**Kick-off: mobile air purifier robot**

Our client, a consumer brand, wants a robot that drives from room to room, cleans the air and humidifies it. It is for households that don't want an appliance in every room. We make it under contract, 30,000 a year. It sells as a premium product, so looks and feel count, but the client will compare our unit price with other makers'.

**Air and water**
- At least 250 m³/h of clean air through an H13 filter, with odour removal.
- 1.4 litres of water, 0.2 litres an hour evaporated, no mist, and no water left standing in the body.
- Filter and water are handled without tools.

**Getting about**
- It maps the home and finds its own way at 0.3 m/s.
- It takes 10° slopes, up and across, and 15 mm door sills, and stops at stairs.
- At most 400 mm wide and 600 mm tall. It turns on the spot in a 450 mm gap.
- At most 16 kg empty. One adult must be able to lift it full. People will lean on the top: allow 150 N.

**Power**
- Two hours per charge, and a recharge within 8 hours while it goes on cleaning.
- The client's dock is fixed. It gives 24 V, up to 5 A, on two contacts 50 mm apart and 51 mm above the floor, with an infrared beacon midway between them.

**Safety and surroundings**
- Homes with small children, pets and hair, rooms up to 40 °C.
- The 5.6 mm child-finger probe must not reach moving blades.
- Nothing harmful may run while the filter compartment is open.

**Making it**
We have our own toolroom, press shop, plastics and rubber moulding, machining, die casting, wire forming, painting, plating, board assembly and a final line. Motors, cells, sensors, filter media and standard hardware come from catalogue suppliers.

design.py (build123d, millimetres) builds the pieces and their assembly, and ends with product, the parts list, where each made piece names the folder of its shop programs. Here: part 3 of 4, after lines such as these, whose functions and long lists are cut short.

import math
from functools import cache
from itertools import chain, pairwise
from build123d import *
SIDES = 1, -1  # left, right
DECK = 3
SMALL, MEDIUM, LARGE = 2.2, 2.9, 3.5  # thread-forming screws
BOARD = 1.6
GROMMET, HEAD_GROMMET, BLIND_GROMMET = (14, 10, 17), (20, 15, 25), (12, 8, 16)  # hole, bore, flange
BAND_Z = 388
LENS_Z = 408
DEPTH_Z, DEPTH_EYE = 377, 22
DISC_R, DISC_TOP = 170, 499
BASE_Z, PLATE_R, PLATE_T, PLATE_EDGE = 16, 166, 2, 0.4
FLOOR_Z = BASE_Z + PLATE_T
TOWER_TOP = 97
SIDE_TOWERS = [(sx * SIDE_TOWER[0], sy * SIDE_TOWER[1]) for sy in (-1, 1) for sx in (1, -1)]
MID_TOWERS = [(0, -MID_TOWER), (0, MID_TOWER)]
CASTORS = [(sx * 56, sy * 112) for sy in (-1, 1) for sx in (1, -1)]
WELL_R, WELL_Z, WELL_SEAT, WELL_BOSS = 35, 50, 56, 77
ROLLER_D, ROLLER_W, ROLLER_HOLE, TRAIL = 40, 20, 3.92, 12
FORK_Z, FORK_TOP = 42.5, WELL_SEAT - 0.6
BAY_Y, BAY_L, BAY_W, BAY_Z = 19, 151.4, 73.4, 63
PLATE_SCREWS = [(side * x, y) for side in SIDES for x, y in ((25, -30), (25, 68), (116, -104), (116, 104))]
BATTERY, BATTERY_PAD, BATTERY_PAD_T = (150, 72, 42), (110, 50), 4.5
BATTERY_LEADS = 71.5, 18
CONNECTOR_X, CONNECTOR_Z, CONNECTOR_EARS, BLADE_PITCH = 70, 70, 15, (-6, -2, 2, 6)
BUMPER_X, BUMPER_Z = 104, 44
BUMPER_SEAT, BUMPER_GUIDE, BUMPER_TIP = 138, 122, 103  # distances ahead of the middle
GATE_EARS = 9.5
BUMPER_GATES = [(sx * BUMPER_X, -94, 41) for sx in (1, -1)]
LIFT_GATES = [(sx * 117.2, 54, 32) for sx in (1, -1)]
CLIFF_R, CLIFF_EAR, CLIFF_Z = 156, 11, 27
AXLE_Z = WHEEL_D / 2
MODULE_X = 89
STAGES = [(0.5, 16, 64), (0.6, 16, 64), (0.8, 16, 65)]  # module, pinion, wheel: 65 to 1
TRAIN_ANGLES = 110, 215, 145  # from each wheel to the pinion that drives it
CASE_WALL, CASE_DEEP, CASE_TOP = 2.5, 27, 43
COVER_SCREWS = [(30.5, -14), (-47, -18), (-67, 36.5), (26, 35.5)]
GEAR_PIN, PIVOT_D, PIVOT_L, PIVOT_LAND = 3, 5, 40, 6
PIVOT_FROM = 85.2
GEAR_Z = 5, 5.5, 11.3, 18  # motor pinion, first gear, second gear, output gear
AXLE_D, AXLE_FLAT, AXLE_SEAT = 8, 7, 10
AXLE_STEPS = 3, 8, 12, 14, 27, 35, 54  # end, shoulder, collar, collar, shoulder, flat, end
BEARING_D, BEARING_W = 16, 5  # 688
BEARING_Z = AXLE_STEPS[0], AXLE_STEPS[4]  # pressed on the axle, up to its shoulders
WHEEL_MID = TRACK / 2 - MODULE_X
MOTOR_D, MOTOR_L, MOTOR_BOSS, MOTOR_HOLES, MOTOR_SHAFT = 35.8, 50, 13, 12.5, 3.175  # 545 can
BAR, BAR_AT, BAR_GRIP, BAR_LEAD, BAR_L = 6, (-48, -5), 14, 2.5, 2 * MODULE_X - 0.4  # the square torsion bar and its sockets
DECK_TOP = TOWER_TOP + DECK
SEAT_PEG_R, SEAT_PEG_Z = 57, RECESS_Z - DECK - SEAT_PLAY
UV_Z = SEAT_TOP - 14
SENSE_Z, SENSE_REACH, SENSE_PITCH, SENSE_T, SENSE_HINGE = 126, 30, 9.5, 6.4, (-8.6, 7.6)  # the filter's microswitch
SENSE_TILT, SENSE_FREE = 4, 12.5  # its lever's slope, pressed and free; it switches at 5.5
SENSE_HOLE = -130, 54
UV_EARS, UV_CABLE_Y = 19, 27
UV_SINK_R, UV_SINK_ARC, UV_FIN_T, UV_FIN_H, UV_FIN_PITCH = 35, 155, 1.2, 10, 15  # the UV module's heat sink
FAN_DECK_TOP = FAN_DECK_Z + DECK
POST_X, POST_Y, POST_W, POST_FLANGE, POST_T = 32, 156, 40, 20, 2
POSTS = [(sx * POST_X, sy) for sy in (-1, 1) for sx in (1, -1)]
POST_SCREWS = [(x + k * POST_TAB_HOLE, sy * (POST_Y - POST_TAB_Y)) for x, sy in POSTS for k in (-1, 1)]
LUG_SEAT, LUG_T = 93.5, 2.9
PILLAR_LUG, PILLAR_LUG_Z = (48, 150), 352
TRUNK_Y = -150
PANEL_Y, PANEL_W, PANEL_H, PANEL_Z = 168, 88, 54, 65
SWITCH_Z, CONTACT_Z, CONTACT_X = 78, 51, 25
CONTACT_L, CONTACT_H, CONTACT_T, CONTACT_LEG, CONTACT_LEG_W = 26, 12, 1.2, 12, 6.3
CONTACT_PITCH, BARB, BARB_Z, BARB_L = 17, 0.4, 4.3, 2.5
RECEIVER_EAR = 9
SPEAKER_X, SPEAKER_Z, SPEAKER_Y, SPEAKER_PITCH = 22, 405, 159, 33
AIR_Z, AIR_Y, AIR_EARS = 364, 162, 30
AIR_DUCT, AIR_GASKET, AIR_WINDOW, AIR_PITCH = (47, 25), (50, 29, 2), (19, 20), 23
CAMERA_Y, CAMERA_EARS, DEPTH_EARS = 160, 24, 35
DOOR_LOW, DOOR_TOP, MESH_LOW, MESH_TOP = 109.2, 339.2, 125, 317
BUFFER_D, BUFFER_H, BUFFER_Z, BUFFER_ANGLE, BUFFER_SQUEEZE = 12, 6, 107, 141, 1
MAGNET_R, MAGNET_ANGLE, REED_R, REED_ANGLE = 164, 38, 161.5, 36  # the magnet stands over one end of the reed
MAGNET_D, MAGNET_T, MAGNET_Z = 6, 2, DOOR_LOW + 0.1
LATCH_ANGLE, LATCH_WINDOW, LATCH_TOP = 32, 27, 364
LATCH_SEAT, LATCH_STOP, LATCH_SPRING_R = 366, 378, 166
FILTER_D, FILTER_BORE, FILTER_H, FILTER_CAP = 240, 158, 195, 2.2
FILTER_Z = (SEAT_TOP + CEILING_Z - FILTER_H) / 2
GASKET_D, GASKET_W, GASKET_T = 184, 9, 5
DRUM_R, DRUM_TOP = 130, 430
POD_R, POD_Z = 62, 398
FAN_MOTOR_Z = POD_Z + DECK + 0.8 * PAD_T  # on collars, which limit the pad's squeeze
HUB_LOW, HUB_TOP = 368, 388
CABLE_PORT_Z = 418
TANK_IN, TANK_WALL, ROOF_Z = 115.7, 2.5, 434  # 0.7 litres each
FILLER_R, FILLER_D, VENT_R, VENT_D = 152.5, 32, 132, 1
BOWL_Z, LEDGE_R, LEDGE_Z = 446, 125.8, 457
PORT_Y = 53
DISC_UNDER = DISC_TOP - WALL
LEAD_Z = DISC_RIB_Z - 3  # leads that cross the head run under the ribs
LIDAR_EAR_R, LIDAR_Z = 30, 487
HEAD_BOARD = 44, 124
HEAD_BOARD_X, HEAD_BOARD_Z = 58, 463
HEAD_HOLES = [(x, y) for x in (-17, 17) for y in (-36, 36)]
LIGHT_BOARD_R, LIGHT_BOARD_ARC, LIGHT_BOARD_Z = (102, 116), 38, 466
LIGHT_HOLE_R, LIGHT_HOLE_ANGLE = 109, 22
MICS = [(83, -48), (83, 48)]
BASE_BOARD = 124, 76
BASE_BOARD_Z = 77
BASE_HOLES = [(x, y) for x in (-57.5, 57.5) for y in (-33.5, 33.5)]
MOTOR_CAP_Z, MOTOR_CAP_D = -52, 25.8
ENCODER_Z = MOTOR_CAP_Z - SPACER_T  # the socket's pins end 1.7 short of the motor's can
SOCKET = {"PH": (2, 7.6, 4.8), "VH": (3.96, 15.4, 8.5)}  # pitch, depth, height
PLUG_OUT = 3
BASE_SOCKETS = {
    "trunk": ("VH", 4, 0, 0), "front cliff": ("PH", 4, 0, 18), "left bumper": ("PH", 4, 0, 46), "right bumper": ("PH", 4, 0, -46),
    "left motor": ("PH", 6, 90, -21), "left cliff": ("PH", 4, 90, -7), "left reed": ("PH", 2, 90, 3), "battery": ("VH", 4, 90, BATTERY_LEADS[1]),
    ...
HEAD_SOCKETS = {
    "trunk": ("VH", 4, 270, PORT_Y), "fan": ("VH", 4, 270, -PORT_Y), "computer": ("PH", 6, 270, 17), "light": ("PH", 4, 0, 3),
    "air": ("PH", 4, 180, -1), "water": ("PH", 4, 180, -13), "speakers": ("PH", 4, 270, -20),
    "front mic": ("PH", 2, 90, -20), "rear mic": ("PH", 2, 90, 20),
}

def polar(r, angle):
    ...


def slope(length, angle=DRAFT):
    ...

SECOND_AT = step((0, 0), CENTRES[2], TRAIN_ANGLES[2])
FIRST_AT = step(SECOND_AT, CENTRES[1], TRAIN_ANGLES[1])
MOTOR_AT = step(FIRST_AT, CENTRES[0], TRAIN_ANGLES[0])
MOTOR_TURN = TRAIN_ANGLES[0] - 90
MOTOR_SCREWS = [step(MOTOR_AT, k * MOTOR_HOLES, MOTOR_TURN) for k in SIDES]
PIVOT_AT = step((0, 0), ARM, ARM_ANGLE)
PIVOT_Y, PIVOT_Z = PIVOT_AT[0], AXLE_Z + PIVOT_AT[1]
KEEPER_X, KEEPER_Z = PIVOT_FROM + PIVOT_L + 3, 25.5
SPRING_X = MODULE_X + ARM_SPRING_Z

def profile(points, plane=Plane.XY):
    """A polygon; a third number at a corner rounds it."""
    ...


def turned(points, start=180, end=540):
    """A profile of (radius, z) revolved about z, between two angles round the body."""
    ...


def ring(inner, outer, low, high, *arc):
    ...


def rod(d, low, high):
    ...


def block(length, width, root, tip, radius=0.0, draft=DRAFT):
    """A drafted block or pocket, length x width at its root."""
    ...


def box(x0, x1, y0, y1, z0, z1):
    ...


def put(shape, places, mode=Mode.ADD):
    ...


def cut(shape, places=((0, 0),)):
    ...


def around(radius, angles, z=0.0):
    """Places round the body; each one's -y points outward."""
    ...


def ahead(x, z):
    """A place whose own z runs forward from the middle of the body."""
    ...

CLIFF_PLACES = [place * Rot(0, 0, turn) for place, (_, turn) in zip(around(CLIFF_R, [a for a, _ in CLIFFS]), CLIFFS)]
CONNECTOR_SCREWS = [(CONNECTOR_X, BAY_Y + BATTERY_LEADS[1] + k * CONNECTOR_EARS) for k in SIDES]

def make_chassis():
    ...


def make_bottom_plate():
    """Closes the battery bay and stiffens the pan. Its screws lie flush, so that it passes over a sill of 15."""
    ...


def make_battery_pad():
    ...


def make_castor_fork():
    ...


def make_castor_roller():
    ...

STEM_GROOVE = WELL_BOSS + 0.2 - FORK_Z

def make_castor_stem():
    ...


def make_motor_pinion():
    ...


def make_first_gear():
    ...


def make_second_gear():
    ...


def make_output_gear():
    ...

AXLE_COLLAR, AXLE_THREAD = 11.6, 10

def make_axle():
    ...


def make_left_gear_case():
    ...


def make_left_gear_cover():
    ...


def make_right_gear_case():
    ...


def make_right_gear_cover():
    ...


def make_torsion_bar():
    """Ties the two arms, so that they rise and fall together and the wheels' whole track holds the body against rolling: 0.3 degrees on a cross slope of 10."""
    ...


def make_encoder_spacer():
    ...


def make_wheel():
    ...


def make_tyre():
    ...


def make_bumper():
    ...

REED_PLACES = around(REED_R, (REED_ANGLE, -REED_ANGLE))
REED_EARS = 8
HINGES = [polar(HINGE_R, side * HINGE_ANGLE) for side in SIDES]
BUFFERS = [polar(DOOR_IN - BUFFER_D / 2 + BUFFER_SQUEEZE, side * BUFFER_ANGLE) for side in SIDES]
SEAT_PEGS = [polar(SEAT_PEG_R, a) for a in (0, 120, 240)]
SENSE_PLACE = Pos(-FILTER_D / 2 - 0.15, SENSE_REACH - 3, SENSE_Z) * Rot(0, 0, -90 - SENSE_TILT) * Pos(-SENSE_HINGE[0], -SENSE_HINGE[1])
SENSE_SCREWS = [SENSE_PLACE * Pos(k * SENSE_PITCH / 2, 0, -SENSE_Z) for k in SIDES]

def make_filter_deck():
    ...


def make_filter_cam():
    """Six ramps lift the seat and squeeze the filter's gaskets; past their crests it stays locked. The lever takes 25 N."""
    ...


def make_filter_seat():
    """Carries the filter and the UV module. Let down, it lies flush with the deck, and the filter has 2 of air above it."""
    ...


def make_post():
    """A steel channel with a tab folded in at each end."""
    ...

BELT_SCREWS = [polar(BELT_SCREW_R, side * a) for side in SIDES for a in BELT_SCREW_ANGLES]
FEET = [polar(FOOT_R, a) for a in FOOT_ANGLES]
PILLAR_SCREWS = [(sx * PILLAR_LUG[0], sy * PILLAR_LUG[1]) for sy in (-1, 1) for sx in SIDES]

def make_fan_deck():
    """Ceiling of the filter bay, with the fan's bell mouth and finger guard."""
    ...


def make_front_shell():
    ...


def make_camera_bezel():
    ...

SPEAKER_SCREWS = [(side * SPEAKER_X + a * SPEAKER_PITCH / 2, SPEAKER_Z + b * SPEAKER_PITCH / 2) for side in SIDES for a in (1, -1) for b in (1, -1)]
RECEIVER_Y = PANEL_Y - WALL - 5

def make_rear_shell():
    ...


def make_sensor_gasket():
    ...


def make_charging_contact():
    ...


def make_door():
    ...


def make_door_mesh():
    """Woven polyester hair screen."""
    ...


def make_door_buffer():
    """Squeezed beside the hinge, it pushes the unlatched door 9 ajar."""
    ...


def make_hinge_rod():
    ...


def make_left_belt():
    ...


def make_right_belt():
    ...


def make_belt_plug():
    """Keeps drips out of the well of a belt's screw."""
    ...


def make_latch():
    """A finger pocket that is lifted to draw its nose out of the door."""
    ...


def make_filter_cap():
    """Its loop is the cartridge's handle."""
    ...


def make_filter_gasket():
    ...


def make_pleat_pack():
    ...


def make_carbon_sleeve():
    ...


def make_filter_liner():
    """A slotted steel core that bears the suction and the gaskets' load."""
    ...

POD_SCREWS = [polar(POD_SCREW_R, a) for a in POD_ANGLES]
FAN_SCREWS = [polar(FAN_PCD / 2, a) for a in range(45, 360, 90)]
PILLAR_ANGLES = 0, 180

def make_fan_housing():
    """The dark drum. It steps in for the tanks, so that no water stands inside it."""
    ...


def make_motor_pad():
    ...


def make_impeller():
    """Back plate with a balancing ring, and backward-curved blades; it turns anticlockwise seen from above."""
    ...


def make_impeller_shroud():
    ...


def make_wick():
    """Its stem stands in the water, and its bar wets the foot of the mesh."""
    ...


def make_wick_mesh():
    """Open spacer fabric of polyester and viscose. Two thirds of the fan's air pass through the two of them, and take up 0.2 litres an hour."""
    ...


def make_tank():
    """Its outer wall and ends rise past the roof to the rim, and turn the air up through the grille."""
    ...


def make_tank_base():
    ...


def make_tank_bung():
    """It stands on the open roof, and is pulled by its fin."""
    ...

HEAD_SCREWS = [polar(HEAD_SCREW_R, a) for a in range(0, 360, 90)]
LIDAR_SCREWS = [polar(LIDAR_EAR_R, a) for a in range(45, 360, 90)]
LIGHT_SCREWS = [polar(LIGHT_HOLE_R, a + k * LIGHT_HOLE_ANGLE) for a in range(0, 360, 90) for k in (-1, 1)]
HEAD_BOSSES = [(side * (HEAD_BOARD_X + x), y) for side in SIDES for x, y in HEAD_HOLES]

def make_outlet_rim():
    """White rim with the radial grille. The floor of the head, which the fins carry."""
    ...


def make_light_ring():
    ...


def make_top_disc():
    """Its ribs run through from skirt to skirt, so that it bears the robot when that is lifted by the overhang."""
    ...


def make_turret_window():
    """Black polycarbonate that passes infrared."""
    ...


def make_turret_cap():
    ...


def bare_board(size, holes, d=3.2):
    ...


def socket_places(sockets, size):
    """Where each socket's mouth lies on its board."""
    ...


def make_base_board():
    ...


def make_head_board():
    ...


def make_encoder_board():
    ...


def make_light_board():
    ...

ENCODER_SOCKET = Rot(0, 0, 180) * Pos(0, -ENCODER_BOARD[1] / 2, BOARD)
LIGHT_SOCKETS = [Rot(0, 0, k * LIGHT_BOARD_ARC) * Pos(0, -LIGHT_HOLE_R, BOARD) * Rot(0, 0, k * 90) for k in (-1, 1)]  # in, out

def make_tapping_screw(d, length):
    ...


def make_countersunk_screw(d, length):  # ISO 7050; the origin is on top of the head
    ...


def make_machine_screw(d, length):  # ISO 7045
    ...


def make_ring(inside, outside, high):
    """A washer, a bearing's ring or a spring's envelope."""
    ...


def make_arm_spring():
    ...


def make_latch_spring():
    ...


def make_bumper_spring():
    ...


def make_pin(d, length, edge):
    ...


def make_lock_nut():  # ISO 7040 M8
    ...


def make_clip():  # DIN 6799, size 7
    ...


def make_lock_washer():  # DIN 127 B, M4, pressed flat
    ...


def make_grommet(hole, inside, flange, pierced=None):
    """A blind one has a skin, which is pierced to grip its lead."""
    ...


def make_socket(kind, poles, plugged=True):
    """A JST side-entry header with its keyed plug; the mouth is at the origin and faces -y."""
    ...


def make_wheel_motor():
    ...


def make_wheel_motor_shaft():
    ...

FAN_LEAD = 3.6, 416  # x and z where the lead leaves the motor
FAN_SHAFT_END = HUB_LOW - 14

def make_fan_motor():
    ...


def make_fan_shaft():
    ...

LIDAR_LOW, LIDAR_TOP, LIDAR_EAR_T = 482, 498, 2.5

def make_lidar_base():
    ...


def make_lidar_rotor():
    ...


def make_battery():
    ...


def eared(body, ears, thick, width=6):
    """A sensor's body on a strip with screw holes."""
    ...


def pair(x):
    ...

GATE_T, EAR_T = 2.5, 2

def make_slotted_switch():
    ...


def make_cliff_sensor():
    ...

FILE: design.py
def make_battery_connector():
    """The pack plugs onto its blades as it goes into the bay."""
    face = FLOOR_Z + BATTERY[2] + 0.5 - CONNECTOR_Z
    return eared([box(-9.3, 9.3, -3.8, 3.8, face, EAR_T), *[box(x - 0.4, x + 0.4, -2.5, 2.5, face - 6.5, face) for x in BLADE_PITCH]], pair(CONNECTOR_EARS), EAR_T)


def make_reed_sensor():
    return eared([box(-5.2, 5.2, -3.5, 3.5, 0, 7)], pair(REED_EARS), EAR_T)


def make_uv_module():
    """The lamp stands amid the fins of its heat sink, which leave room for the screws and, at the rear, for the lead."""
    lamp = turned([(0, 0), (14, 0), (14, 8), (5, 8), (5, 11.5, 3), (0, 11.5)])
    fin = box(-UV_FIN_T / 2, UV_FIN_T / 2, 0.5 - UV_SINK_R, -13, 0, UV_FIN_H)
    angles = [a for a in range(-180, 180, UV_FIN_PITCH) if abs(a) < UV_SINK_ARC and abs(a) != 90]
    sink = [ring(0, UV_SINK_R, 0, EAR_T, -UV_SINK_ARC, UV_SINK_ARC), *[place * fin for place in around(0, angles)]]
    return eared([lamp, *sink], pair(UV_EARS), EAR_T, 8)


def make_dock_receiver():
    return eared([box(-5, 5, -5, 5, 0, 7), rod(6, RECEIVER_Y - PANEL_Y, 0)], [(RECEIVER_EAR, 0)], EAR_T)


def make_air_sensor():
    return eared([box(-25, 25, -15, 15, 0, 14)], pair(AIR_EARS), EAR_T, 8)


def make_camera():
    lens = turned([(0, -13), (3.5, -12.6), (5.5, -11.6), (5.5, -12.6), (7, -12.6), (7, 0), (0, 0)])
    return eared([box(-19, 19, -16, 16, 0, 3), box(-8, 8, -8, 8, -5, 0), lens], pair(CAMERA_EARS), BOARD, 8)


def make_depth_module():
    eyes = [Pos(side * DEPTH_EYE, 0) * rod(8.4, -9.9, 0) for side in SIDES]
    return eared([box(-29, 29, -7, 7, -5, 3), *eyes], pair(DEPTH_EARS), BOARD, 8)


SPEAKER_DEEP, SPEAKER_FLANGE, SPEAKER_TAGS = 18, 0.8, (17, 9)


def make_speaker():
    """The cone faces -z."""
    holes = [(a * SPEAKER_PITCH / 2, b * SPEAKER_PITCH / 2) for a in SIDES for b in SIDES]
    with BuildPart() as speaker:
        add(block(40, 40, 0, SPEAKER_FLANGE, 3.2, 0))
        add(turned([(0, 3), (5.6, 4.5), (14, -0.4), (17.5, -1.2), (19.5, -1.2), (19.5, 0), (17.9, SPEAKER_FLANGE), (16.5, 8), (15, 8), (15, SPEAKER_DEEP), (0, SPEAKER_DEEP)]))
        add(box(-5, 5, 14, SPEAKER_TAGS[0] + 1, 7.5, SPEAKER_TAGS[1]))
        cut(rod(3.2, 0, 1), holes)
    return speaker.part


def make_microphone():
    return make_pin(6, 2.7, 0.2)


def make_rocker_switch():
    with BuildPart() as switch:
        add([box(-10.5, 10.5, -7.5, 7.5, 0, 2), box(-9.5, 9.5, -6.35, 6.35, -11, 0)])
        put(box(-0.4, 0.4, -2.4, 2.4, -17.1, -11), pair(3.5))
        extrude(profile([(-8.3, 2), (8.3, 2), (8.3, 5.1), (-8.3, 3.1)], Plane.XZ), 5, both=True)
    return switch.part


LEVEL_ANGLE, LEVEL_Z = 238, (399, 411)


def make_level_sensor():
    with BuildPart() as sensor:
        add(ring(108, 112.48, *LEVEL_Z, -5, 5))
    return sensor.part


SENSE_TAGS, SENSE_TAG_END = (-8, 0.8, 8), -9.3  # common, normally open, normally closed


def make_filter_switch():
    with BuildPart() as case:
        add([box(-9.9, 9.9, -2.9, SENSE_HINGE[1] - 0.3, 0, SENSE_T), *[box(x - 0.25, x + 0.25, SENSE_TAG_END, -2.9, 1.6, 4.8) for x in SENSE_TAGS]])
        cut(rod(2.35, 0, SENSE_T), pair(SENSE_PITCH / 2))
        cut(rod(1.3, 1.3, 5.1), [SENSE_HINGE])
    return case.part


def make_filter_switch_lever():
    """Its origin is on its hinge."""
    with BuildPart() as lever:
        add([rod(1.2, 1.4, 5), box(0, SENSE_REACH, -0.15, 0.15, 1.4, 5)])
    return lever.part


COMPUTER_PLUGS = {"camera": -56, "depth": -46, "link": -17, "lidar": 17}


def make_computer():
    edge = HEAD_BOARD[0] / 2
    with BuildPart() as computer:
        add(bare_board(HEAD_BOARD, HEAD_HOLES))
        add(box(-19, 12, -28, 28, BOARD, 6))
        add([box(-19, 12, y - 0.6, y + 0.6, 6, 18) for y in range(-27, 28, 6)])
        add([box(edge - 7, edge + PLUG_OUT, y - 4, y + 4, BOARD, BOARD + SOCKET["PH"][2]) for y in COMPUTER_PLUGS.values()])
    return computer.part


# Places

def in_modules(at=(0, 0), z=0.0, turn=0.0):
    """A place in the left wheel module, and its mirror image in the right one."""
    return [Rot(0, 0, 90 - 90 * side) * Pos(MODULE_X, 0, AXLE_Z) * Plane.YZ.location * Location((side * at[0], at[1], z), 90 + side * (turn - 90)) for side in SIDES]


def meshed(turn, stage):
    """The turn of a stage's pinion that fits between the teeth of its wheel."""
    _, pinion, wheel = STAGES[stage]
    return TRAIN_ANGLES[stage] + 180 + 180 / pinion - (turn - TRAIN_ANGLES[stage]) * wheel / pinion


def inward(x, y, z, back=False):
    """A place on the inside of a shell, y from the middle; its own z points into the body and its own y up."""
    return Rot(0, 0, 180 * back) * ahead(x, z) * Pos(0, 0, y) * Rot(0, 180, 0)


def at_level(points, z, upward=False):
    return [Pos(x, y, z) * Rot(180 * upward, 0, 0) for x, y in points]


def within(places, inner):
    return [place * other for place in places for other in inner]


def by_side(groups):
    """All of the left module's places, then all of the right one's."""
    return [group[k] for k in (0, 1) for group in groups]


def cable(d, *corners, body="frame", riding=1, bend=None, finish="black rubber"):
    """A lead in straight runs from corner to corner, bent round 3.3 diameters. Its first points ride on the given body."""
    points = [Vector(corner) for corner in corners]
    ways = [(b - a).normalized() for a, b in pairwise(points)]
    through = [(points[0], ways[0])]
    for corner, (a, b) in zip(points[1:], pairwise(ways)):
        back = slope(bend or 3.3 * d, a.get_angle(b) / 2)
        through += [(corner - a * back, a), (corner + b * back, b)]
    through.append((points[-1], ways[-1]))
    return {"d": d, "finish": finish, "through": [[body if k < riding else "frame", list(point), list(way)] for k, (point, way) in enumerate(through)]}


def wires(count, d, *corners, **more):
    """A lead of single wires that lie side by side, d across in all."""
    wire = d / (1 + 1 / math.sin(math.pi / count))
    lead = cable(d, *corners, bend=3 * wire + d / 2, **more)["through"]
    ways = [Vector(way) for _, _, way in lead]
    across = [Plane((0, 0, 0), z_dir=ways[0]).x_dir]
    for a, b in pairwise(ways):
        turn = a.get_angle(b)
        across.append(across[-1].rotate(Axis((0, 0, 0), a.cross(b)), turn) if turn > 0.01 else across[-1])
    return [{"d": math.floor(wire * 10) / 10, "finish": f"{colour} plastic",
             "through": [[body, list(Vector(point) + out.rotate(Axis((0, 0, 0), way), 360 * k / count) * (d - wire) / 2), way] for (body, point, way), out in zip(lead, across)]}
            for k, colour in enumerate(("red", "black", "white", "yellow")[:count])]


def plug(place, reach, kind="PH", aside=0.0):
    """The back of a socket's plug, and a corner so far behind it."""
    return [(place * Pos(aside, -PLUG_OUT - y, SOCKET[kind][2] / 2)).position for y in (0, reach)]


def copies(name, *numbers):
    return [f"{name}-{k}" for k in numbers]


def first(name, count):
    return copies(name, *range(1, count + 1))


if __name__ == "__main__":
    second_turn = meshed(0, 2)
    first_turn = meshed(second_turn, 1)
    motor_turn = meshed(first_turn, 0)
    halves = around(0, (0, 180))
    rear = Rot(0, 0, 180)
    latches = around(0, (LATCH_ANGLE, -LATCH_ANGLE))
    castors = [Pos(at) for at in CASTORS]
    roller_axis = Plane((0, TRAIL, ROLLER_D / 2), z_dir=(1, 0, 0)).location
    gates = [Pos(at) for at in BUMPER_GATES + LIFT_GATES]
    cliffs = within(CLIFF_PLACES, [Pos(0, 0, CLIFF_Z)])
    reeds = within(REED_PLACES, [Pos(0, 0, DECK_TOP)])
    filter_ends = [Pos(0, 0, FILTER_Z), Pos(0, 0, FILTER_Z + FILTER_H) * Rot(180, 0, 0)]
    camera, depth = inward(0, CAMERA_Y, LENS_Z), inward(0, CAMERA_Y, DEPTH_Z)
    air = inward(0, AIR_Y, AIR_Z, True)
    receiver = inward(0, RECEIVER_Y, CONTACT_Z, True) * Rot(0, 0, 90)
    speakers = [inward(-side * SPEAKER_X, SPEAKER_Y, SPEAKER_Z, True) for side in SIDES]
    drum_ports = [Rot(0, 0, a) * ahead(0, CABLE_PORT_Z) * Pos(0, 0, DRUM_R - 0.6) for a in PILLAR_ANGLES]
    bearings = by_side([in_modules(z=z) for z in BEARING_Z]) + within(castors, [Pos(0, 0, WELL_SEAT), Pos(0, 0, WELL_BOSS - BEARING_W)])
    tanks = around(0, (90, 270))
    base_board, head_board, computer = Pos(0, BAY_Y, BASE_BOARD_Z), Pos(HEAD_BOARD_X, 0, HEAD_BOARD_Z), Pos(-HEAD_BOARD_X, 0, HEAD_BOARD_Z)
    encoders = within(in_modules(MOTOR_AT, ENCODER_Z, TRAIN_ANGLES[0]), [Rot(0, 0, -90) * Rot(0, 180, 0)])
    lights = around(0, (90, 180, 270, 0), LIGHT_BOARD_Z)
    base = {name: base_board * place for name, place in socket_places(BASE_SOCKETS, BASE_BOARD).items()}
    head = {name: head_board * place for name, place in socket_places(HEAD_SOCKETS, HEAD_BOARD).items()}
    light_sockets = within(lights, LIGHT_SOCKETS)
    sockets = [(BASE_SOCKETS[name][:2], place, "Base board-1") for name, place in base.items()] + [(HEAD_SOCKETS[name][:2], place, "Head board-1") for name, place in head.items()]
    sockets += [(("PH", 6), place * ENCODER_SOCKET, f"Encoder board-{k}") for k, place in enumerate(encoders, 1)]
    sockets += [(("PH", 4), place, f"Light board-{k // 2 + 1}") for k, place in enumerate(light_sockets[:-1])]
    small_screw, long_small_screw = make_tapping_screw(SMALL, 6.5), make_tapping_screw(SMALL, 9.5)
    short_screw, screw = make_tapping_screw(MEDIUM, 6.5), make_tapping_screw(MEDIUM, 9.5)

    def many(piece, places):
        return [place * piece for place in places]

    def plugs(*kind):
        return many(make_socket(*kind), [place for own, place, _ in sockets if own == kind])

    assembly = Compound(children=[
        Location() * make_chassis(),  # Chassis-1
        in_modules()[0] * make_left_gear_case(),  # Left gear case-1
        in_modules()[0] * make_left_gear_cover(),  # Left gear cover-1
        in_modules(turn=180)[1] * make_right_gear_case(),  # Right gear case-1
        in_modules(turn=180)[1] * make_right_gear_cover(),  # Right gear cover-1
        *many(screw, by_side([in_modules(at, CASE_DEEP + CASE_WALL) for at in COVER_SCREWS])),  # Cover screw
        *many(make_wheel_motor(), in_modules(MOTOR_AT, 0, MOTOR_TURN)),  # Wheel motor
        *many(make_wheel_motor_shaft(), in_modules(MOTOR_AT, 0, motor_turn)),  # Wheel motor shaft
        *many(make_machine_screw(3, 6), by_side([in_modules(at, CASE_WALL) for at in MOTOR_SCREWS])),  # Motor screw
        *many(make_encoder_spacer(), in_modules(MOTOR_AT, ENCODER_Z)),  # Encoder spacer
        *many(make_encoder_board(), encoders),  # Encoder board
        *many(make_ring(MOTOR_SHAFT - 0.03, 16, 2.5), in_modules(MOTOR_AT, MOTOR_CAP_Z - 8)),  # Encoder magnet
        *many(make_motor_pinion(), in_modules(MOTOR_AT, GEAR_Z[0], motor_turn)),  # Motor pinion
        *many(make_first_gear(), in_modules(FIRST_AT, GEAR_Z[1], first_turn)),  # First gear
        *many(make_second_gear(), in_modules(SECOND_AT, GEAR_Z[2], second_turn)),  # Second gear
        *many(make_output_gear(), in_modules(z=GEAR_Z[3])),  # Output gear
        *many(make_pin(GEAR_PIN, 28, 0.3), by_side([in_modules(at, 2) for at in (FIRST_AT, SECOND_AT)])),  # Gear pin
        *many(make_axle(), in_modules()),  # Axle
        *many(make_ring(AXLE_D, 10.6, BEARING_W), bearings),  # Bearing inner ring
        *many(make_ring(10.7, BEARING_D, BEARING_W), bearings),  # Bearing outer ring
        *many(make_wheel(), in_modules(z=WHEEL_MID)),  # Wheel
        *many(make_tyre(), in_modules(z=WHEEL_MID)),  # Tyre
        *many(make_ring(4.3, 12, 1), in_modules(z=AXLE_STEPS[6])),  # Wheel washer
        *many(make_lock_washer(), in_modules(z=AXLE_STEPS[6] + 1)),  # Spring lock washer

        *many(make_machine_screw(4, 10), in_modules(z=AXLE_STEPS[6] + 1.9)),  # Wheel screw
        in_modules(BAR_AT, -MODULE_X)[0] * make_torsion_bar(),  # Torsion bar-1
        *many(make_pin(PIVOT_D, PIVOT_L, 0.5), in_modules(PIVOT_AT, PIVOT_FROM - MODULE_X)),  # Pivot rod
        *many(short_screw, [Pos(side * KEEPER_X, PIVOT_Y, KEEPER_Z) for side in SIDES]),  # Keeper screw
        *many(make_arm_spring(), [Pos(side * SPRING_X, 0, AXLE_Z + CASE_TOP) for side in SIDES]),  # Arm spring
        *many(make_castor_fork(), castors),  # Castor fork
        *many(make_castor_stem(), at_level(CASTORS, FORK_Z)),  # Castor stem
        *many(make_clip(), at_level(CASTORS, FORK_Z + STEM_GROOVE + 0.02)),  # Castor clip
        *many(make_castor_roller(), within(castors, [roller_axis])),  # Castor roller
        *many(make_pin(4, 28, 0.4), within(castors, [roller_axis * Pos(0, 0, -14)])),  # Roller pin
        Location() * make_bumper(),  # Bumper-1
        *many(make_bumper_spring(), [ahead(side * BUMPER_X, BUMPER_Z) * Pos(0, 0, BUMPER_GUIDE) for side in SIDES]),  # Bumper spring
        *many(make_slotted_switch(), gates),  # Slotted switch
        *many(long_small_screw, within(gates, at_level(pair(GATE_EARS), GATE_T))),  # Switch screw
        *many(make_cliff_sensor(), cliffs),  # Cliff sensor
        *many(small_screw, within(cliffs, [Pos(CLIFF_EAR, 0, EAR_T)])),  # Cliff screw
        Location((CONNECTOR_X, BAY_Y + BATTERY_LEADS[1], CONNECTOR_Z), 90) * make_battery_connector(),  # Battery connector-1
        *many(small_screw, at_level(CONNECTOR_SCREWS, CONNECTOR_Z + EAR_T)),  # Connector screw
        Pos(0, BAY_Y, FLOOR_Z) * make_battery(),  # Battery-1
        Pos(0, BAY_Y, FLOOR_Z + BATTERY[2]) * make_battery_pad(),  # Battery pad-1
        Pos(0, 0, BASE_Z) * make_bottom_plate(),  # Bottom plate-1
        *many(make_countersunk_screw(MEDIUM, 9.5), at_level(PLATE_SCREWS, BASE_Z, True)),  # Plate screw
        base_board * make_base_board(),  # Base board-1
        *many(screw, within([base_board], at_level(BASE_HOLES, BOARD)) + at_level(HEAD_BOSSES, HEAD_BOARD_Z + BOARD)),  # Board screw
        Location() * make_filter_deck(),  # Filter deck-1
        *many(make_tapping_screw(LARGE, 16), at_level(MID_TOWERS, DECK_TOP)),  # Deck screw
        Location() * make_filter_cam(),  # Filter cam-1
        Location() * make_filter_seat(),  # Filter seat-1
        *many(make_ring(3.2, 9, 0.8), at_level(SEAT_PEGS, SEAT_PEG_Z, True)),  # Seat washer
        *many(screw, at_level(SEAT_PEGS, SEAT_PEG_Z - 0.8, True)),  # Seat screw
        SENSE_PLACE * make_filter_switch(),  # Filter switch-1
        SENSE_PLACE * Location(SENSE_HINGE, SENSE_TILT) * make_filter_switch_lever(),  # Filter switch lever-1
        *many(make_tapping_screw(SMALL, 13), within(SENSE_SCREWS, [Pos(0, 0, SENSE_Z + SENSE_T)])),  # Filter switch screw
        Pos(0, 0, UV_Z) * make_uv_module(),  # UV module-1
        *many(make_reed_sensor(), reeds),  # Reed sensor
        *many(small_screw, at_level(pair(UV_EARS), UV_Z + EAR_T) + within(reeds, at_level(pair(REED_EARS), EAR_T))),  # Deck sensor screw
        *many(make_post(), [Location((x, sy * POST_Y, DECK_TOP), 90 + 90 * sy) for x, sy in POSTS]),  # Post
        *many(make_tapping_screw(LARGE, 9.5), at_level(POST_SCREWS, TOWER_TOP, True) + at_level(POST_SCREWS, FAN_DECK_TOP)),  # Post screw
        Location() * make_fan_deck(),  # Fan deck-1
        Location() * make_fan_housing(),  # Fan housing-1
        *many(screw, at_level(FEET, FAN_DECK_TOP + DECK)),  # Housing screw
        *many(make_grommet(*GROMMET), drum_ports),  # Grommet
        Pos(0, UV_CABLE_Y, UV_Z) * make_grommet(*BLIND_GROMMET, 2),  # Blind grommet-1
        *many(make_grommet(*HEAD_GROMMET), at_level([(0, -PORT_Y), (0, PORT_Y)], BOWL_Z + DECK)),  # Head grommet
        Rot(0, 0, LEVEL_ANGLE) * make_level_sensor(),  # Level sensor-1
        Pos(0, 0, POD_Z + DECK) * make_motor_pad(),  # Motor pad-1
        Pos(0, 0, FAN_MOTOR_Z) * make_fan_motor(),  # Fan motor-1
        Location() * make_fan_shaft(),  # Fan shaft-1
        *many(make_machine_screw(4, 10), at_level(FAN_SCREWS, POD_Z, True)),  # Fan screw
        Location() * make_impeller(),  # Impeller-1
        Location() * make_impeller_shroud(),  # Impeller shroud-1
        Pos(0, 0, HUB_LOW - 1.6) * make_ring(8.4, 16, 1.6),  # Fan washer-1
        Pos(0, 0, HUB_LOW - 1.6) * Rot(180, 0, 0) * make_lock_nut(),  # Fan nut-1
        Location() * make_front_shell(),  # Front shell-1
        Location() * make_camera_bezel(),  # Camera bezel-1
        camera * make_camera(),  # Camera-1
        depth * make_depth_module(),  # Depth module-1
        *many(small_screw, within([camera], at_level(pair(CAMERA_EARS), BOARD)) + within([depth], at_level(pair(DEPTH_EARS), BOARD))),  # Camera screw
        rear * make_rear_shell(),  # Rear shell-1
        *many(make_tapping_screw(LARGE, 13), at_level(SIDE_TOWERS, LUG_SEAT - DECK, True) + at_level(PILLAR_SCREWS, PILLAR_LUG_Z + LUG_T)),  # Shell screw
        rear * ahead(0, SWITCH_Z) * Pos(0, 0, PANEL_Y) * make_rocker_switch(),  # Rocker switch-1
        *many(make_charging_contact(), [inward(-side * CONTACT_X, PANEL_Y + CONTACT_T, CONTACT_Z, True) for side in SIDES]),  # Charging contact
        receiver * make_dock_receiver(),  # Dock receiver-1
        air * Pos(0, 0, -AIR_GASKET[2]) * make_sensor_gasket(),  # Sensor gasket-1
        air * make_air_sensor(),  # Air sensor-1
        *many(small_screw, [receiver * Pos(RECEIVER_EAR, 0, EAR_T)] + within([air], at_level(pair(AIR_EARS), EAR_T))),  # Rear sensor screw
        *many(make_speaker(), speakers),  # Speaker
        *many(short_screw, [inward(x, SPEAKER_Y - SPEAKER_FLANGE, z, True) for x, z in SPEAKER_SCREWS]),  # Speaker screw
        *many(make_filter_cap(), filter_ends),  # Filter cap
        *many(make_filter_gasket(), within(filter_ends, [Pos(0, 0, -GASKET_T)])),  # Filter gasket
        Pos(0, 0, FILTER_Z + FILTER_CAP) * make_pleat_pack(),  # Pleat pack-1
        Pos(0, 0, FILTER_Z + FILTER_CAP) * make_carbon_sleeve(),  # Carbon sleeve-1
        Pos(0, 0, FILTER_Z + FILTER_CAP) * make_filter_liner(),  # Filter liner-1
        *many(make_door(), halves),  # Door
        *many(make_door_mesh(), within(halves, [Pos(0, 0, MESH_LOW + 0.2)])),  # Door mesh
        *many(make_pin(MAGNET_D, MAGNET_T, 0.2), [Pos(*polar(MAGNET_R, side * MAGNET_ANGLE), MAGNET_Z) for side in SIDES]),  # Door magnet
        *many(make_door_buffer(), at_level(BUFFERS, BUFFER_Z)),  # Door buffer
        *many(make_hinge_rod(), at_level(HINGES, DECK_TOP)),  # Hinge rod
        *many(make_latch(), latches),  # Latch
        *many(make_latch_spring(), within(latches, [Pos(0, -LATCH_SPRING_R, LATCH_SEAT)])),  # Latch spring
        Location() * make_left_belt(),  # Left belt-1
        Location() * make_right_belt(),  # Right belt-1
        *many(screw, at_level(BELT_SCREWS, FAN_DECK_TOP + 2.5)),  # Belt screw
        *many(make_belt_plug(), at_level(BELT_SCREWS, BAND_Z - 0.1)),  # Belt plug
        *many(make_tank(), halves),  # Tank
        *many(make_tank_base(), halves),  # Tank base
        *many(make_tank_bung(), within(halves, [Pos(FILLER_R, 0, ROOF_Z)])),  # Tank bung
        *many(make_wick(), tanks),  # Wick
        *many(make_wick_mesh(), within(tanks, [Pos(0, 0, ROOF_Z)])),  # Wick mesh
        Location() * make_outlet_rim(),  # Outlet rim-1
        *many(make_tapping_screw(LARGE, 13), at_level(POD_SCREWS, BOWL_Z + DECK)),  # Rim screw
        head_board * make_head_board(),  # Head board-1
        computer * make_computer(),  # Vision computer-1
        *many(make_light_board(), lights),  # Light board
        *many(small_screw, at_level(LIGHT_SCREWS, LIGHT_BOARD_Z + BOARD)),  # Light screw
        Location() * make_light_ring(),  # Light ring-1
        Location() * make_top_disc(),  # Top disc-1
        *many(make_microphone(), at_level(MICS, DISC_UNDER - 2.7)),  # Microphone
        Location() * make_lidar_base(),  # Lidar base-1
        Location() * make_lidar_rotor(),  # Lidar rotor-1
        *many(long_small_screw, at_level(LIDAR_SCREWS, LIDAR_Z - LIDAR_EAR_T, True)),  # Lidar screw
        Location() * make_turret_window(),  # Turret window-1
        *many(make_tapping_screw(MEDIUM, 13), at_level(HEAD_SCREWS, DISC_TOP + 2.2)),  # Head screw
        Location() * make_turret_cap(),  # Turret cap-1
        *plugs("PH", 2),  # PH2 socket
        *plugs("PH", 4),  # PH4 socket
        *plugs("PH", 6),  # PH6 socket
        *plugs("VH", 2),  # VH2 socket
        *plugs("VH", 3),  # VH3 socket
        *plugs("VH", 4),  # VH4 socket
        light_sockets[-1] * make_socket("PH", 4, False),  # Spare socket-1
    ])

    def into(place, reach, *kind):
        return plug(place, reach, *kind)[::-1]

    def to_computer(name, reach):
        edge, z = HEAD_BOARD[0] / 2 + PLUG_OUT - HEAD_BOARD_X, HEAD_BOARD_Z + BOARD + SOCKET["PH"][2] / 2
        return [(edge + reach, COMPUTER_PLUGS[name], z), (edge, COMPUTER_PLUGS[name], z)]

    def side_leads(side, name):
        """The leads that the left and the right half each have."""
        m = lambda x, y, z: (side * x, y, z)
        k = (1 - side) // 2
        reed = lambda r, z: (*polar(r, side * REED_ANGLE), z)
        cliff = lambda n, z: [cliffs[2 * n + k].position + (0, 0, rise) for rise in (3, z - CLIFF_Z)]
        x, y, z = BUMPER_GATES[0]
        lift_x, lift_y, lift_z = LIFT_GATES[0]
        motor = cable(2.8, *plug(encoders[k] * ENCODER_SOCKET, 10), m(76, -48, 92), m(77, -16, 88), *into(base[f"{name} motor"], 13), body=f"{name} arm")
        del motor["through"][1:3]  # this span hangs free, and follows the arm
        return [
            motor,
            *wires(3, 2.2, *cliff(0, 58), (18 + 2 * side, -146, 58), (18 + 2 * side, -110, 60), *into(base["front cliff"], 25, "PH", 2 * side)),
            *wires(3, 2.2, *cliff(1, 93), m(82, -52, 93), m(82, -8, 93), *into(base[f"{name} cliff"], 17, "PH", -2 * side)),
            *wires(3, 2.2, *cliff(2, 93), m(100, 66, 93), m(83, 32, 93), *into(base[f"{name} cliff"], 18, "PH", 2 * side)),
            *wires(3, 2.2, *cliff(3, 80), m(32, 113 + 3 * side, 80), *[(-27, 116, 80)][k:], *into(base["rear cliff"], 16, "PH", -2 * side)),
            *wires(2, 1.8, reed(REED_R - 3.5, 104), reed(REED_R - 16, 104), reed(REED_R - 16, 90), m(74, -94, 90), m(70, -70, 98), m(74, 22, 98), *into(base[f"{name} reed"], 9)),
            *wires(3, 2.2, m(x, y + 3, z + 3), m(x, y + 12, z + 3), m(x - 12, y + 10, 86), m(46, y + 10, 86), m(46, -46, 86), *into(base[f"{name} bumper"], 8)),
            *wires(3, 2.2, m(lift_x, lift_y + 3, lift_z + 3), m(lift_x, lift_y + 15, lift_z + 3), m(100, 72, 81), *into(base[f"{name} lift"], 12)),
        ]

    def service_loop(x, reach, z, name, *kind):
        """150 of slack, so that a lead is plugged while the rear shell stands clear."""
        corner, end = into(base[name], 10, *kind)
        return [(x, 97, z), (reach, 97, z), (reach, 83, z), (corner.X, 83, (z + corner.Z) / 2), corner, end]

    lead_z = CONNECTOR_Z + EAR_T
    tab_y, leg_y, leg_z = PANEL_Y - 17.1, PANEL_Y + CONTACT_T - CONTACT_LEG, CONTACT_Z + (CONTACT_PITCH - CONTACT_T) / 2
    port_z, vh_z = CABLE_PORT_Z, HEAD_BOARD_Z + BOARD + SOCKET["VH"][2] / 2
    colours = "red plastic", "black plastic"

    # Rails
    #   Dock: 24 V, 5 A, from the rear contacts, which are dead off the dock. It feeds the charger, 2 A into the pack alone, and a converter of 17 V, 5 A that carries the whole robot meanwhile.
    #   The dock's plug has three poles, the middle one empty, so that it and the rocker switch's plug of two close no circuit in each other's socket.
    #   Battery: 14.4 V, 10 A peak, through its fuse, and through a transistor that parts it from the loads on the dock.
    #   Main rail: 14.4 to 17 V from either of them through the rocker switch. A diode past the switch returns what pushed wheels generate to the pack; an 18 V suppressor backs it.
    #   Trunk: 5 A to the head on two cores of 1 mm2, through a fuse of 7 A.
    #   Thin leads to the UV module and the Hall latches: the main rail through a resettable fuse of 0.75 A.
    #   Base logic: 3.3 V, 0.3 A, from a step-down converter on the base board.
    #   Head: two step-down converters of 5 V, 3 A. One gives 2.3 A to computer, camera, depth module, lidar and the 3.3 V regulator; the other 2.4 A to light ring, amplifier, air and level sensor.
    # Drivers, inputs and their cables
    #   Wheel motors, limited to 1.5 A each: a DRV8871 each on the base board; six-core lead, which also serves the encoder's Hall latches. They have no brakes.
    #   Fan, 3.2 A: its own driver, with speed command, pulses and a fuse of 4 A on the head board; four wires of 0.5 mm2.
    #   Lidar, camera and depth module: the vision computer, a lead each; the computer is linked to the head board, and that by the trunk to the base board.
    #   Cliff sensors, in four pairs, bumper and lift switches, dock receiver: inputs of the base controller, a lead each; it stops both bridges on any of them.
    #   Both doors' reed sensors and the filter switch: in series to an input of the base controller, which stops fan and wheels when one of them opens.
    #   UV module, 0.3 A: two transistors in series on the base board; the controller feeds one, and only that chain of three switches the other.
    #   Air sensor, level sensor, microphones, speakers and light ring: the head board, a lead each.
    #   There is no stop button; the rocker switch cuts all drives, on the dock too, and the pack still charges.
    cables = [
        *side_leads(1, "left"), *side_leads(-1, "right"),
        *[cable(1.8, (BATTERY_LEADS[0], plug(base["battery"], 0, "VH", aside)[0].Y, lead_z), *into(base["battery"], BATTERY_LEADS[0] - BASE_BOARD[0] / 2 - PLUG_OUT, "VH", aside), finish=finish)
          for aside, finish in zip(BLADE_PITCH, ("white plastic", "white plastic", *colours[::-1]))],
        *[cable(1.8, (side * 3.5, tab_y, SWITCH_Z), (side * 3.5, tab_y - 4, SWITCH_Z), (side * 15, 138, 86), *service_loop(side * 15, 112, 89.5 - 2.5 * side, "switch", "VH", -2 * side), finish=colours[0]) for side in SIDES],
        *[cable(1.8, (side * CONTACT_X, leg_y, leg_z), *service_loop(side * CONTACT_X, 106, 61.5 - 2.5 * side, "dock", "VH", -4 * side), finish=finish) for side, finish in zip(SIDES, colours)],
        *wires(3, 2.2, (0, RECEIVER_Y - 7, CONTACT_Z), (0, RECEIVER_Y - 11, CONTACT_Z), (-14, 138, CONTACT_Z + 5), *service_loop(-14, -100, 70, "receiver")),
        *wires(2, 2, (0, 14, UV_Z + 6.5), (0, UV_CABLE_Y, UV_Z + 6.5), (0, UV_CABLE_Y, 96), (-14, BAY_Y + 20, 96), (-73, BAY_Y + 20, 93), *into(base["uv"], 8), body="filter seat", riding=7),
        *[cable(1.2, *[(SENSE_PLACE * Pos(tag, SENSE_TAG_END - y, SENSE_T / 2)).position for y in (0, 8 - 2 * side)], (SENSE_HOLE[0] + side, SENSE_HOLE[1] - side, 118), (SENSE_HOLE[0] + side, SENSE_HOLE[1] - side, 87 + side),
                (side - 79, 50, 87 + side), *into(base["filter"], 14 - side, "PH", -side), finish=finish) for tag, side, finish in zip(SENSE_TAGS, SIDES, colours)],
        cable(6, *plug(base["trunk"], 14, "VH"), (-22, -96, 70), (-22, -126, 70), (1.8, TRUNK_Y, 70), (1.8, TRUNK_Y, port_z), (1.8, -PORT_Y, port_z), (1.8, -PORT_Y, vh_z), plug(head["trunk"], 0, "VH")[0]),
        cable(2.8, (-13, 3 - CAMERA_Y, LENS_Z + 8), (-13, -151, LENS_Z + 8), (-3.1, -138, port_z), (-3.1, -PORT_Y, port_z), (-3.1, -PORT_Y, 467), *to_computer("camera", 8)),
        cable(2, (-9, 3 - CAMERA_Y, DEPTH_Z), (-9, -146, DEPTH_Z), (-1.6, -141, port_z - 3.5), (-1.6, 3.5 - PORT_Y, port_z - 3.5), (-1.6, 3.5 - PORT_Y, 467), *to_computer("depth", 8)),
        cable(3, plug(head["computer"], 0)[0], to_computer("link", 0)[1]),
        *wires(4, 4.4, (FAN_LEAD[0], 42.4, FAN_LEAD[1]), (FAN_LEAD[0], PORT_Y + 1, FAN_LEAD[1]), (FAN_LEAD[0], PORT_Y + 1, vh_z), *into(head["fan"], 8, "VH")),
        *wires(4, 2.2, (0, AIR_Y - 12, AIR_Z + 15), (0, AIR_Y - 12, port_z - 3), (-1, PORT_Y + 3.3, port_z - 3), (-1, PORT_Y + 3.3, 476), (40, 76, 476), *into(head["air"], 11)),
        *wires(3, 1.8, (*polar(110, LEVEL_ANGLE), LEVEL_Z[1]), (*polar(110, LEVEL_ANGLE), 422), (-3.5, PORT_Y + 0.5, 422), (-3.5, PORT_Y + 0.5, 482), (50, 84, 482), *into(head["water"], 12)),
        *chain(*[wires(2, 1.8, (side * SPEAKER_X, SPEAKER_Y - SPEAKER_TAGS[1], SPEAKER_Z + SPEAKER_TAGS[0]), (side * SPEAKER_X, 143, SPEAKER_Z + SPEAKER_TAGS[0]), (side * 2, 140, port_z + 2), (side * 2, 100, port_z + 2),
                (side * 1.3 - 1, PORT_Y - 2.8, 428), (side * 1.3 - 1, PORT_Y - 2.8, 461 - 5 * side), *into(head["speakers"], 14, "PH", 2 * side)) for side in SIDES]),
        # The leads of lidar and microphones are looped, so that they are plugged with the top disc held 120 above its seat.
        cable(2.2, (0, 8, LIDAR_LOW), (0, 8, 470), (-10, 20, 470), (-10, 90, 470), (-25, 90, 470), *to_computer("lidar", 8)),
        *chain(*[wires(2, 1.6, (x, y, DISC_UNDER - 2.7), (x, y, LEAD_Z), (24, y, LEAD_Z), (24, 0.75 * y, LEAD_Z), (x + 7, 0.75 * y, LEAD_Z), (x + 7, math.copysign(20, y), LEAD_Z), *into(head[name], 7))
                 for (x, y), name in zip(MICS, ("front mic", "rear mic"))]),
        *wires(4, 2.4, *plug(head["light"], 9), (HEAD_BOARD_X + 3, -74, LEAD_Z), (*polar(LIGHT_HOLE_R + 0.8, 45), LEAD_Z), *into(light_sockets[0], slope(LIGHT_HOLE_R, 45 - LIGHT_BOARD_ARC) - PLUG_OUT)),
        *chain(*[wires(4, 2.4, *plug(light_sockets[k], slope(LIGHT_HOLE_R, 45 - LIGHT_BOARD_ARC) - PLUG_OUT), plug(light_sockets[k + 1], 0)[0]) for k in (1, 3, 5)]),
    ]

    def made(name, material, finish, **more):
        return {name: {"folder": name.lower().replace(" ", "_"), "material": material, "finish": finish, **more}}

    def unit(name, bought, material, finish, grams, **more):
        return {name: {"bought": bought, "material": material, "finish": finish, "grams": grams, **more}}

    def standard(bought, *names):
        return {name: {"bought": bought} for name in names}

    def tapped(d, pitch, points, mouth, floor):
        return [{"male": False, "d": d, "pitch": pitch, "from": [x, y, mouth], "to": [x, y, floor]} for x, y in points]

    white, black, grey, natural, steel = "#efeeec plastic", "#18181a plastic", "#585c5c plastic", "#e6e2d4 plastic", "zinc steel"
    wheel_motor = "brushed DC motor 545, 14.4 V, 5400 rpm, 1.5 A peak, rear shaft"
    fan_motor = "brushless fan motor 14.4 V 45 W with driver, 2200 rpm, 85 x 38, shaft 11 stepped to 8"
    lidar = "time-of-flight lidar 360 degrees, 5 V 1 W, with motor and encoder"
    filter_switch = "subminiature microswitch with a lever of 30, gold contacts, 0.1 A"
    socket_names = {("PH", 2): "PH2 socket", ("PH", 4): "PH4 socket", ("PH", 6): "PH6 socket", ("VH", 2): "VH2 socket", ("VH", 3): "VH3 socket", ("VH", 4): "VH4 socket"}
    pieces = {
        **made("Chassis", "PBT-GF30", black), **made("Bottom plate", "steel DC01", "black paint"), **made("Battery pad", "foam", "black foam"),
        **made("Left gear case", "PA6-GF30", black), **made("Left gear cover", "PA6-GF30", black),
        **made("Right gear case", "PA6-GF30", black), **made("Right gear cover", "PA6-GF30", black),
        **made("Motor pinion", "acetal (POM)", natural), **made("First gear", "PA6", natural),
        **made("Second gear", "acetal (POM)", natural), **made("Output gear", "PA6", natural),
        **made("Axle", "stainless steel 303", "stainless steel", threads=tapped(4, 0.7, [(0, 0)], AXLE_STEPS[6], AXLE_STEPS[6] - AXLE_THREAD)),
        **made("Torsion bar", "steel C45", steel), **made("Encoder spacer", "PC", black),
        **made("Wheel", "PA6-GF30", grey), **made("Tyre", "TPU", "black rubber"),
        **made("Castor fork", "acetal (POM)", black), **made("Castor stem", "cold-heading steel C10C", steel), **made("Castor roller", "acetal (POM)", black),  # the fork's grade holds PTFE, so that its cone slides up a sill
        **made("Arm spring", "spring steel", "spring steel"), **made("Latch spring", "stainless steel 304", "stainless steel"), **made("Bumper spring", "stainless steel 304", "stainless steel"),
        **made("Bumper", "PC-ABS", white), **made("Filter deck", "PBT-GF30", grey), **made("Fan deck", "PBT-GF30", grey), **made("Post", "galvanised steel DX51D", steel),
        **made("Front shell", "PC-ABS", white), **made("Rear shell", "PC-ABS", white), **made("Camera bezel", "PC", "#0c0c0e plastic"), **made("Charging contact", "brass C260", "nickel"),
        **made("Door", "PC-ABS", white), **made("Door mesh", "fabric", "#b7bdc8 fabric"), **made("Door buffer", "silicone", "grey rubber"), **made("Hinge rod", "stainless steel 304", "stainless steel"),
        **made("Left belt", "PC-ABS", white), **made("Right belt", "PC-ABS", white), **made("Latch", "acetal (POM)", white), **made("Belt plug", "silicone", "grey rubber"),
        **made("Filter cam", "acetal (POM)", natural), **made("Filter seat", "PBT-GF30", grey), **made("Sensor gasket", "foam", "black foam"),
        **made("Filter cap", "ABS", black), **made("Filter gasket", "foam", "black foam"), **made("Filter liner", "galvanised steel DX51D", steel),
        **made("Fan housing", "PBT-GF30", "#34303e plastic"), **made("Motor pad", "rubber EPDM", "black rubber"),
        **made("Impeller", "PBT-GF30", black), **made("Impeller shroud", "PBT-GF30", black),
        **made("Wick", "felt", "#5c6670 felt"), **made("Wick mesh", "fabric", "#3c3a46 fabric"),
        **made("Tank", "PC", "#625e68 clear plastic"), **made("Tank base", "PC", "#34303e plastic"), **made("Tank bung", "silicone", "grey rubber"),
        **made("Outlet rim", "PC-ABS", white), **made("Light ring", "PC", "#3aa8e8 plastic"), **made("Top disc", "PC", grey),
        **made("Turret window", "PC", "#0c0c0e plastic"), **made("Turret cap", "PC-ABS", grey),
        **made("Base board", "FR4", "green plastic"), **made("Head board", "FR4", "green plastic"),
        **made("Encoder board", "FR4", "green plastic"), **made("Light board", "FR4", "white plastic"),
        **standard("TAPPING 2.2x6.5", "Cliff screw", "Connector screw", "Deck sensor screw", "Camera screw", "Rear sensor screw", "Light screw"),
        **standard("TAPPING 2.2x9.5", "Switch screw", "Lidar screw"), **standard("TAPPING 2.2x13", "Filter switch screw"), **standard("TAPPING 2.9x6.5", "Keeper screw", "Speaker screw"),
        **standard("TAPPING 2.9x9.5", "Cover screw", "Seat screw", "Board screw", "Housing screw", "Belt screw"), **standard("TAPPING 2.9x13", "Head screw"),
        **standard("TAPPING 3.5x9.5", "Post screw"), **standard("TAPPING 3.5x13", "Shell screw", "Rim screw"), **standard("TAPPING 3.5x16", "Deck screw"),
        **standard("ISO7045 M3x6", "Motor screw"), **standard("ISO7045 M4x10", "Wheel screw", "Fan screw"),  # each with a locking patch on its thread
        **standard("ISO7040 M8", "Fan nut"),
        **standard("ISO7089 M8", "Fan washer"), **standard("DIN6799 7", "Castor clip"),
        **standard("ISO2338 3x28", "Gear pin"), **standard("ISO2338 5x40", "Pivot rod"),
        **standard("BEARING 688", "Bearing inner ring", "Bearing outer ring"),
        **standard("MAGNET 6x2", "Door magnet"), **standard("SWITCH rocker", "Rocker switch"),
        **unit("Wheel washer", "large or penny washer ISO7093 M4, 12 x 1, zinc steel", steel, steel, 0.77),
        **unit("Seat washer", "large or penny washer ISO7093 M3, 9 x 0.8, zinc steel", steel, steel, 0.35),
        **unit("Plate screw", "countersunk tapping screw ISO 7050 ST2.9 x 9.5", "steel", steel, 0.4, threads=[{"male": True, "d": MEDIUM, "pitch": -1.1, "from": [0, 0, -1.6], "to": [0, 0, -9.5]}]),
        **unit("Spring lock washer", "spring lock washer M4, DIN 127 B, 4.1 x 7.6 x 0.9", steel, steel, 0.19),
        **unit("Roller pin", "knurled pin 4 x 28, straight knurl 3 long at one end", "stainless steel", "stainless steel", 2.8),
        **unit("Wheel motor", wheel_motor, "steel", steel, 196, threads=tapped(3, 0.5, pair(MOTOR_HOLES), 0, -5)),
        **unit("Wheel motor shaft", wheel_motor, "steel", "steel", 4),
        **unit("Encoder magnet", "bonded ferrite encoder ring 16 x 2.5, 12 poles", "hard ferrite", "black ferrite", 1.8),
        **unit("Fan motor", fan_motor, "steel", steel, 680, threads=tapped(4, 0.7, FAN_SCREWS, 0, 7)),
        **unit("Fan shaft", fan_motor, "steel", "steel", 30, threads=[{"male": True, "d": 8, "pitch": 1.25, "from": [0, 0, HUB_LOW], "to": [0, 0, FAN_SHAFT_END]}]),
        **unit("Lidar base", lidar, "PC", black, 30), **unit("Lidar rotor", lidar, "PC", black, 18),
        **unit("Battery", "lithium-ion battery pack 4S4P 14.4 V 184 Wh with protection board, thermistor and blade socket", "cells in a plastic case", black, 850),
        **unit("Battery connector", "four-pole blade battery connector 15 A with screw ears", "PA6 and brass", black, 4),
        **unit("Pleat pack", "H13 HEPA pleat pack 233 x 184 x 191 of charged melt-blown fleece, 60 Pa at 300 m3/h", "electret fleece on a polyester backing", "white paper", 450),
        **unit("Carbon sleeve", "activated carbon granules in a mesh sleeve 183 x 166 x 191", "activated carbon", "black felt", 600),
        **unit("Slotted switch", "slotted optical switch 3.3 V, gap 5, two ears", "PC", black, 2),
        **unit("Cliff sensor", "reflective infrared cliff sensor 3.3 V, open collector", "PC", black, 2),
        **unit("Reed sensor", "reed sensor with screw ears, 0.5 A", "PA6", black, 2),
        **unit("UV module", "UV-C LED module 275 nm, 14.4 V 4 W, with driver and finned heat sink", "aluminium", "aluminium", 45),
        **unit("Dock receiver", "infrared receiver module 38 kHz, 3.3 V", "PC", black, 2),
        **unit("Air sensor", "laser dust, gas and humidity sensor module 5 V 0.5 W", "ABS", steel, 30),
        **unit("Camera", "wide-angle camera module 5 V 1 W, USB", "FR4 and glass", "#08080a plastic", 14),
        **unit("Depth module", "infrared stereo depth module 5 V 2 W, USB", "aluminium and glass", "#08080a plastic", 18),
        **unit("Speaker", "square-framed voice speaker 40 mm, 4 ohm, 3 W", "steel and ferrite", "black paper", 44),
        **unit("Microphone", "voice microphone 6 mm with leads, -42 dB", "aluminium", "aluminium", 0.25),
        **unit("Level sensor", "capacitive water level sensor 5 V, self-adhesive", "ABS", black, 2),
        **unit("Filter switch", filter_switch, "PBT", black, 1.8), **unit("Filter switch lever", filter_switch, "stainless steel", "stainless steel", 0.3),
        **unit("Vision computer", "single-board vision computer 5 V 6 W with heat sink and Wi-Fi", "FR4 and aluminium", "aluminium", 60),
        **unit("Grommet", "slit rubber grommet for a 14 mm hole, 14 x 10, 3 mm panel", "rubber", "black rubber", 1.2, flexible=True),
        **unit("Head grommet", "slit rubber grommet for a 20 mm hole, 20 x 15, 3 mm panel", "rubber", "black rubber", 2.2, flexible=True),
        **unit("Blind grommet", "rubber grommet, blind, for a 12 mm hole, 12 x 8, 3 mm panel", "rubber EPDM", "black rubber", 1, flexible=True),
        **unit("Spare socket", "JST S4B-PH-K socket", "PA6", natural, 0.3),
        **{name: {"bought": f"JST S{poles}{'B-PH-K' if kind == 'PH' else 'P-VH'} socket with plug", "material": "PA6", "finish": natural, "grams": poles * (0.15 if kind == "PH" else 0.6)}
           for (kind, poles), name in socket_names.items()},
    }

    on_board = {"Light board-4": ["Spare socket-1"]}
    for kind, name in socket_names.items():
        for k, board in enumerate([board for own, _, board in sockets if own == kind], 1):
            on_board.setdefault(board, []).append(f"{name}-{k}")

    def fit(way, travel, *names):
        return {"put": list(names), "from": list(way), "travel": travel}

    def group(name, start, *steps):
        return {"group": name, "steps": [{"put": start}, *steps]}

    def soldered(board, way):
        return group(board.lower(), [board], fit(way, 15, *on_board[board]))

    up, down, front, back, x_axis = (0, 0, 1), (0, 0, -1), (0, -1, 0), (0, 1, 0), (1, 0, 0)
    bodies = {"frame": ["Chassis-1"]}
    joins = [[name, board, "solder"] for board, names in on_board.items() for name in names]
    joints, stops, couples, springs, drives, limbs, followers, modules, swivels, hanging, filling = ([] for _ in range(11))

    def hinge(name, on, at, axis, **more):
        return {"name": name, "type": "hinge", "on": on, "moves": name, "at": list(at), "axis": list(axis), **more}

    def slide(name, at, axis, travel, **more):
        return {"name": name, "type": "slide", "on": "frame", "moves": name, "at": list(at), "axis": list(axis), "range": [0, travel], **more}

    def stop(joint, at, *between):
        return {"joint": joint, "at": at, "between": list(between)}
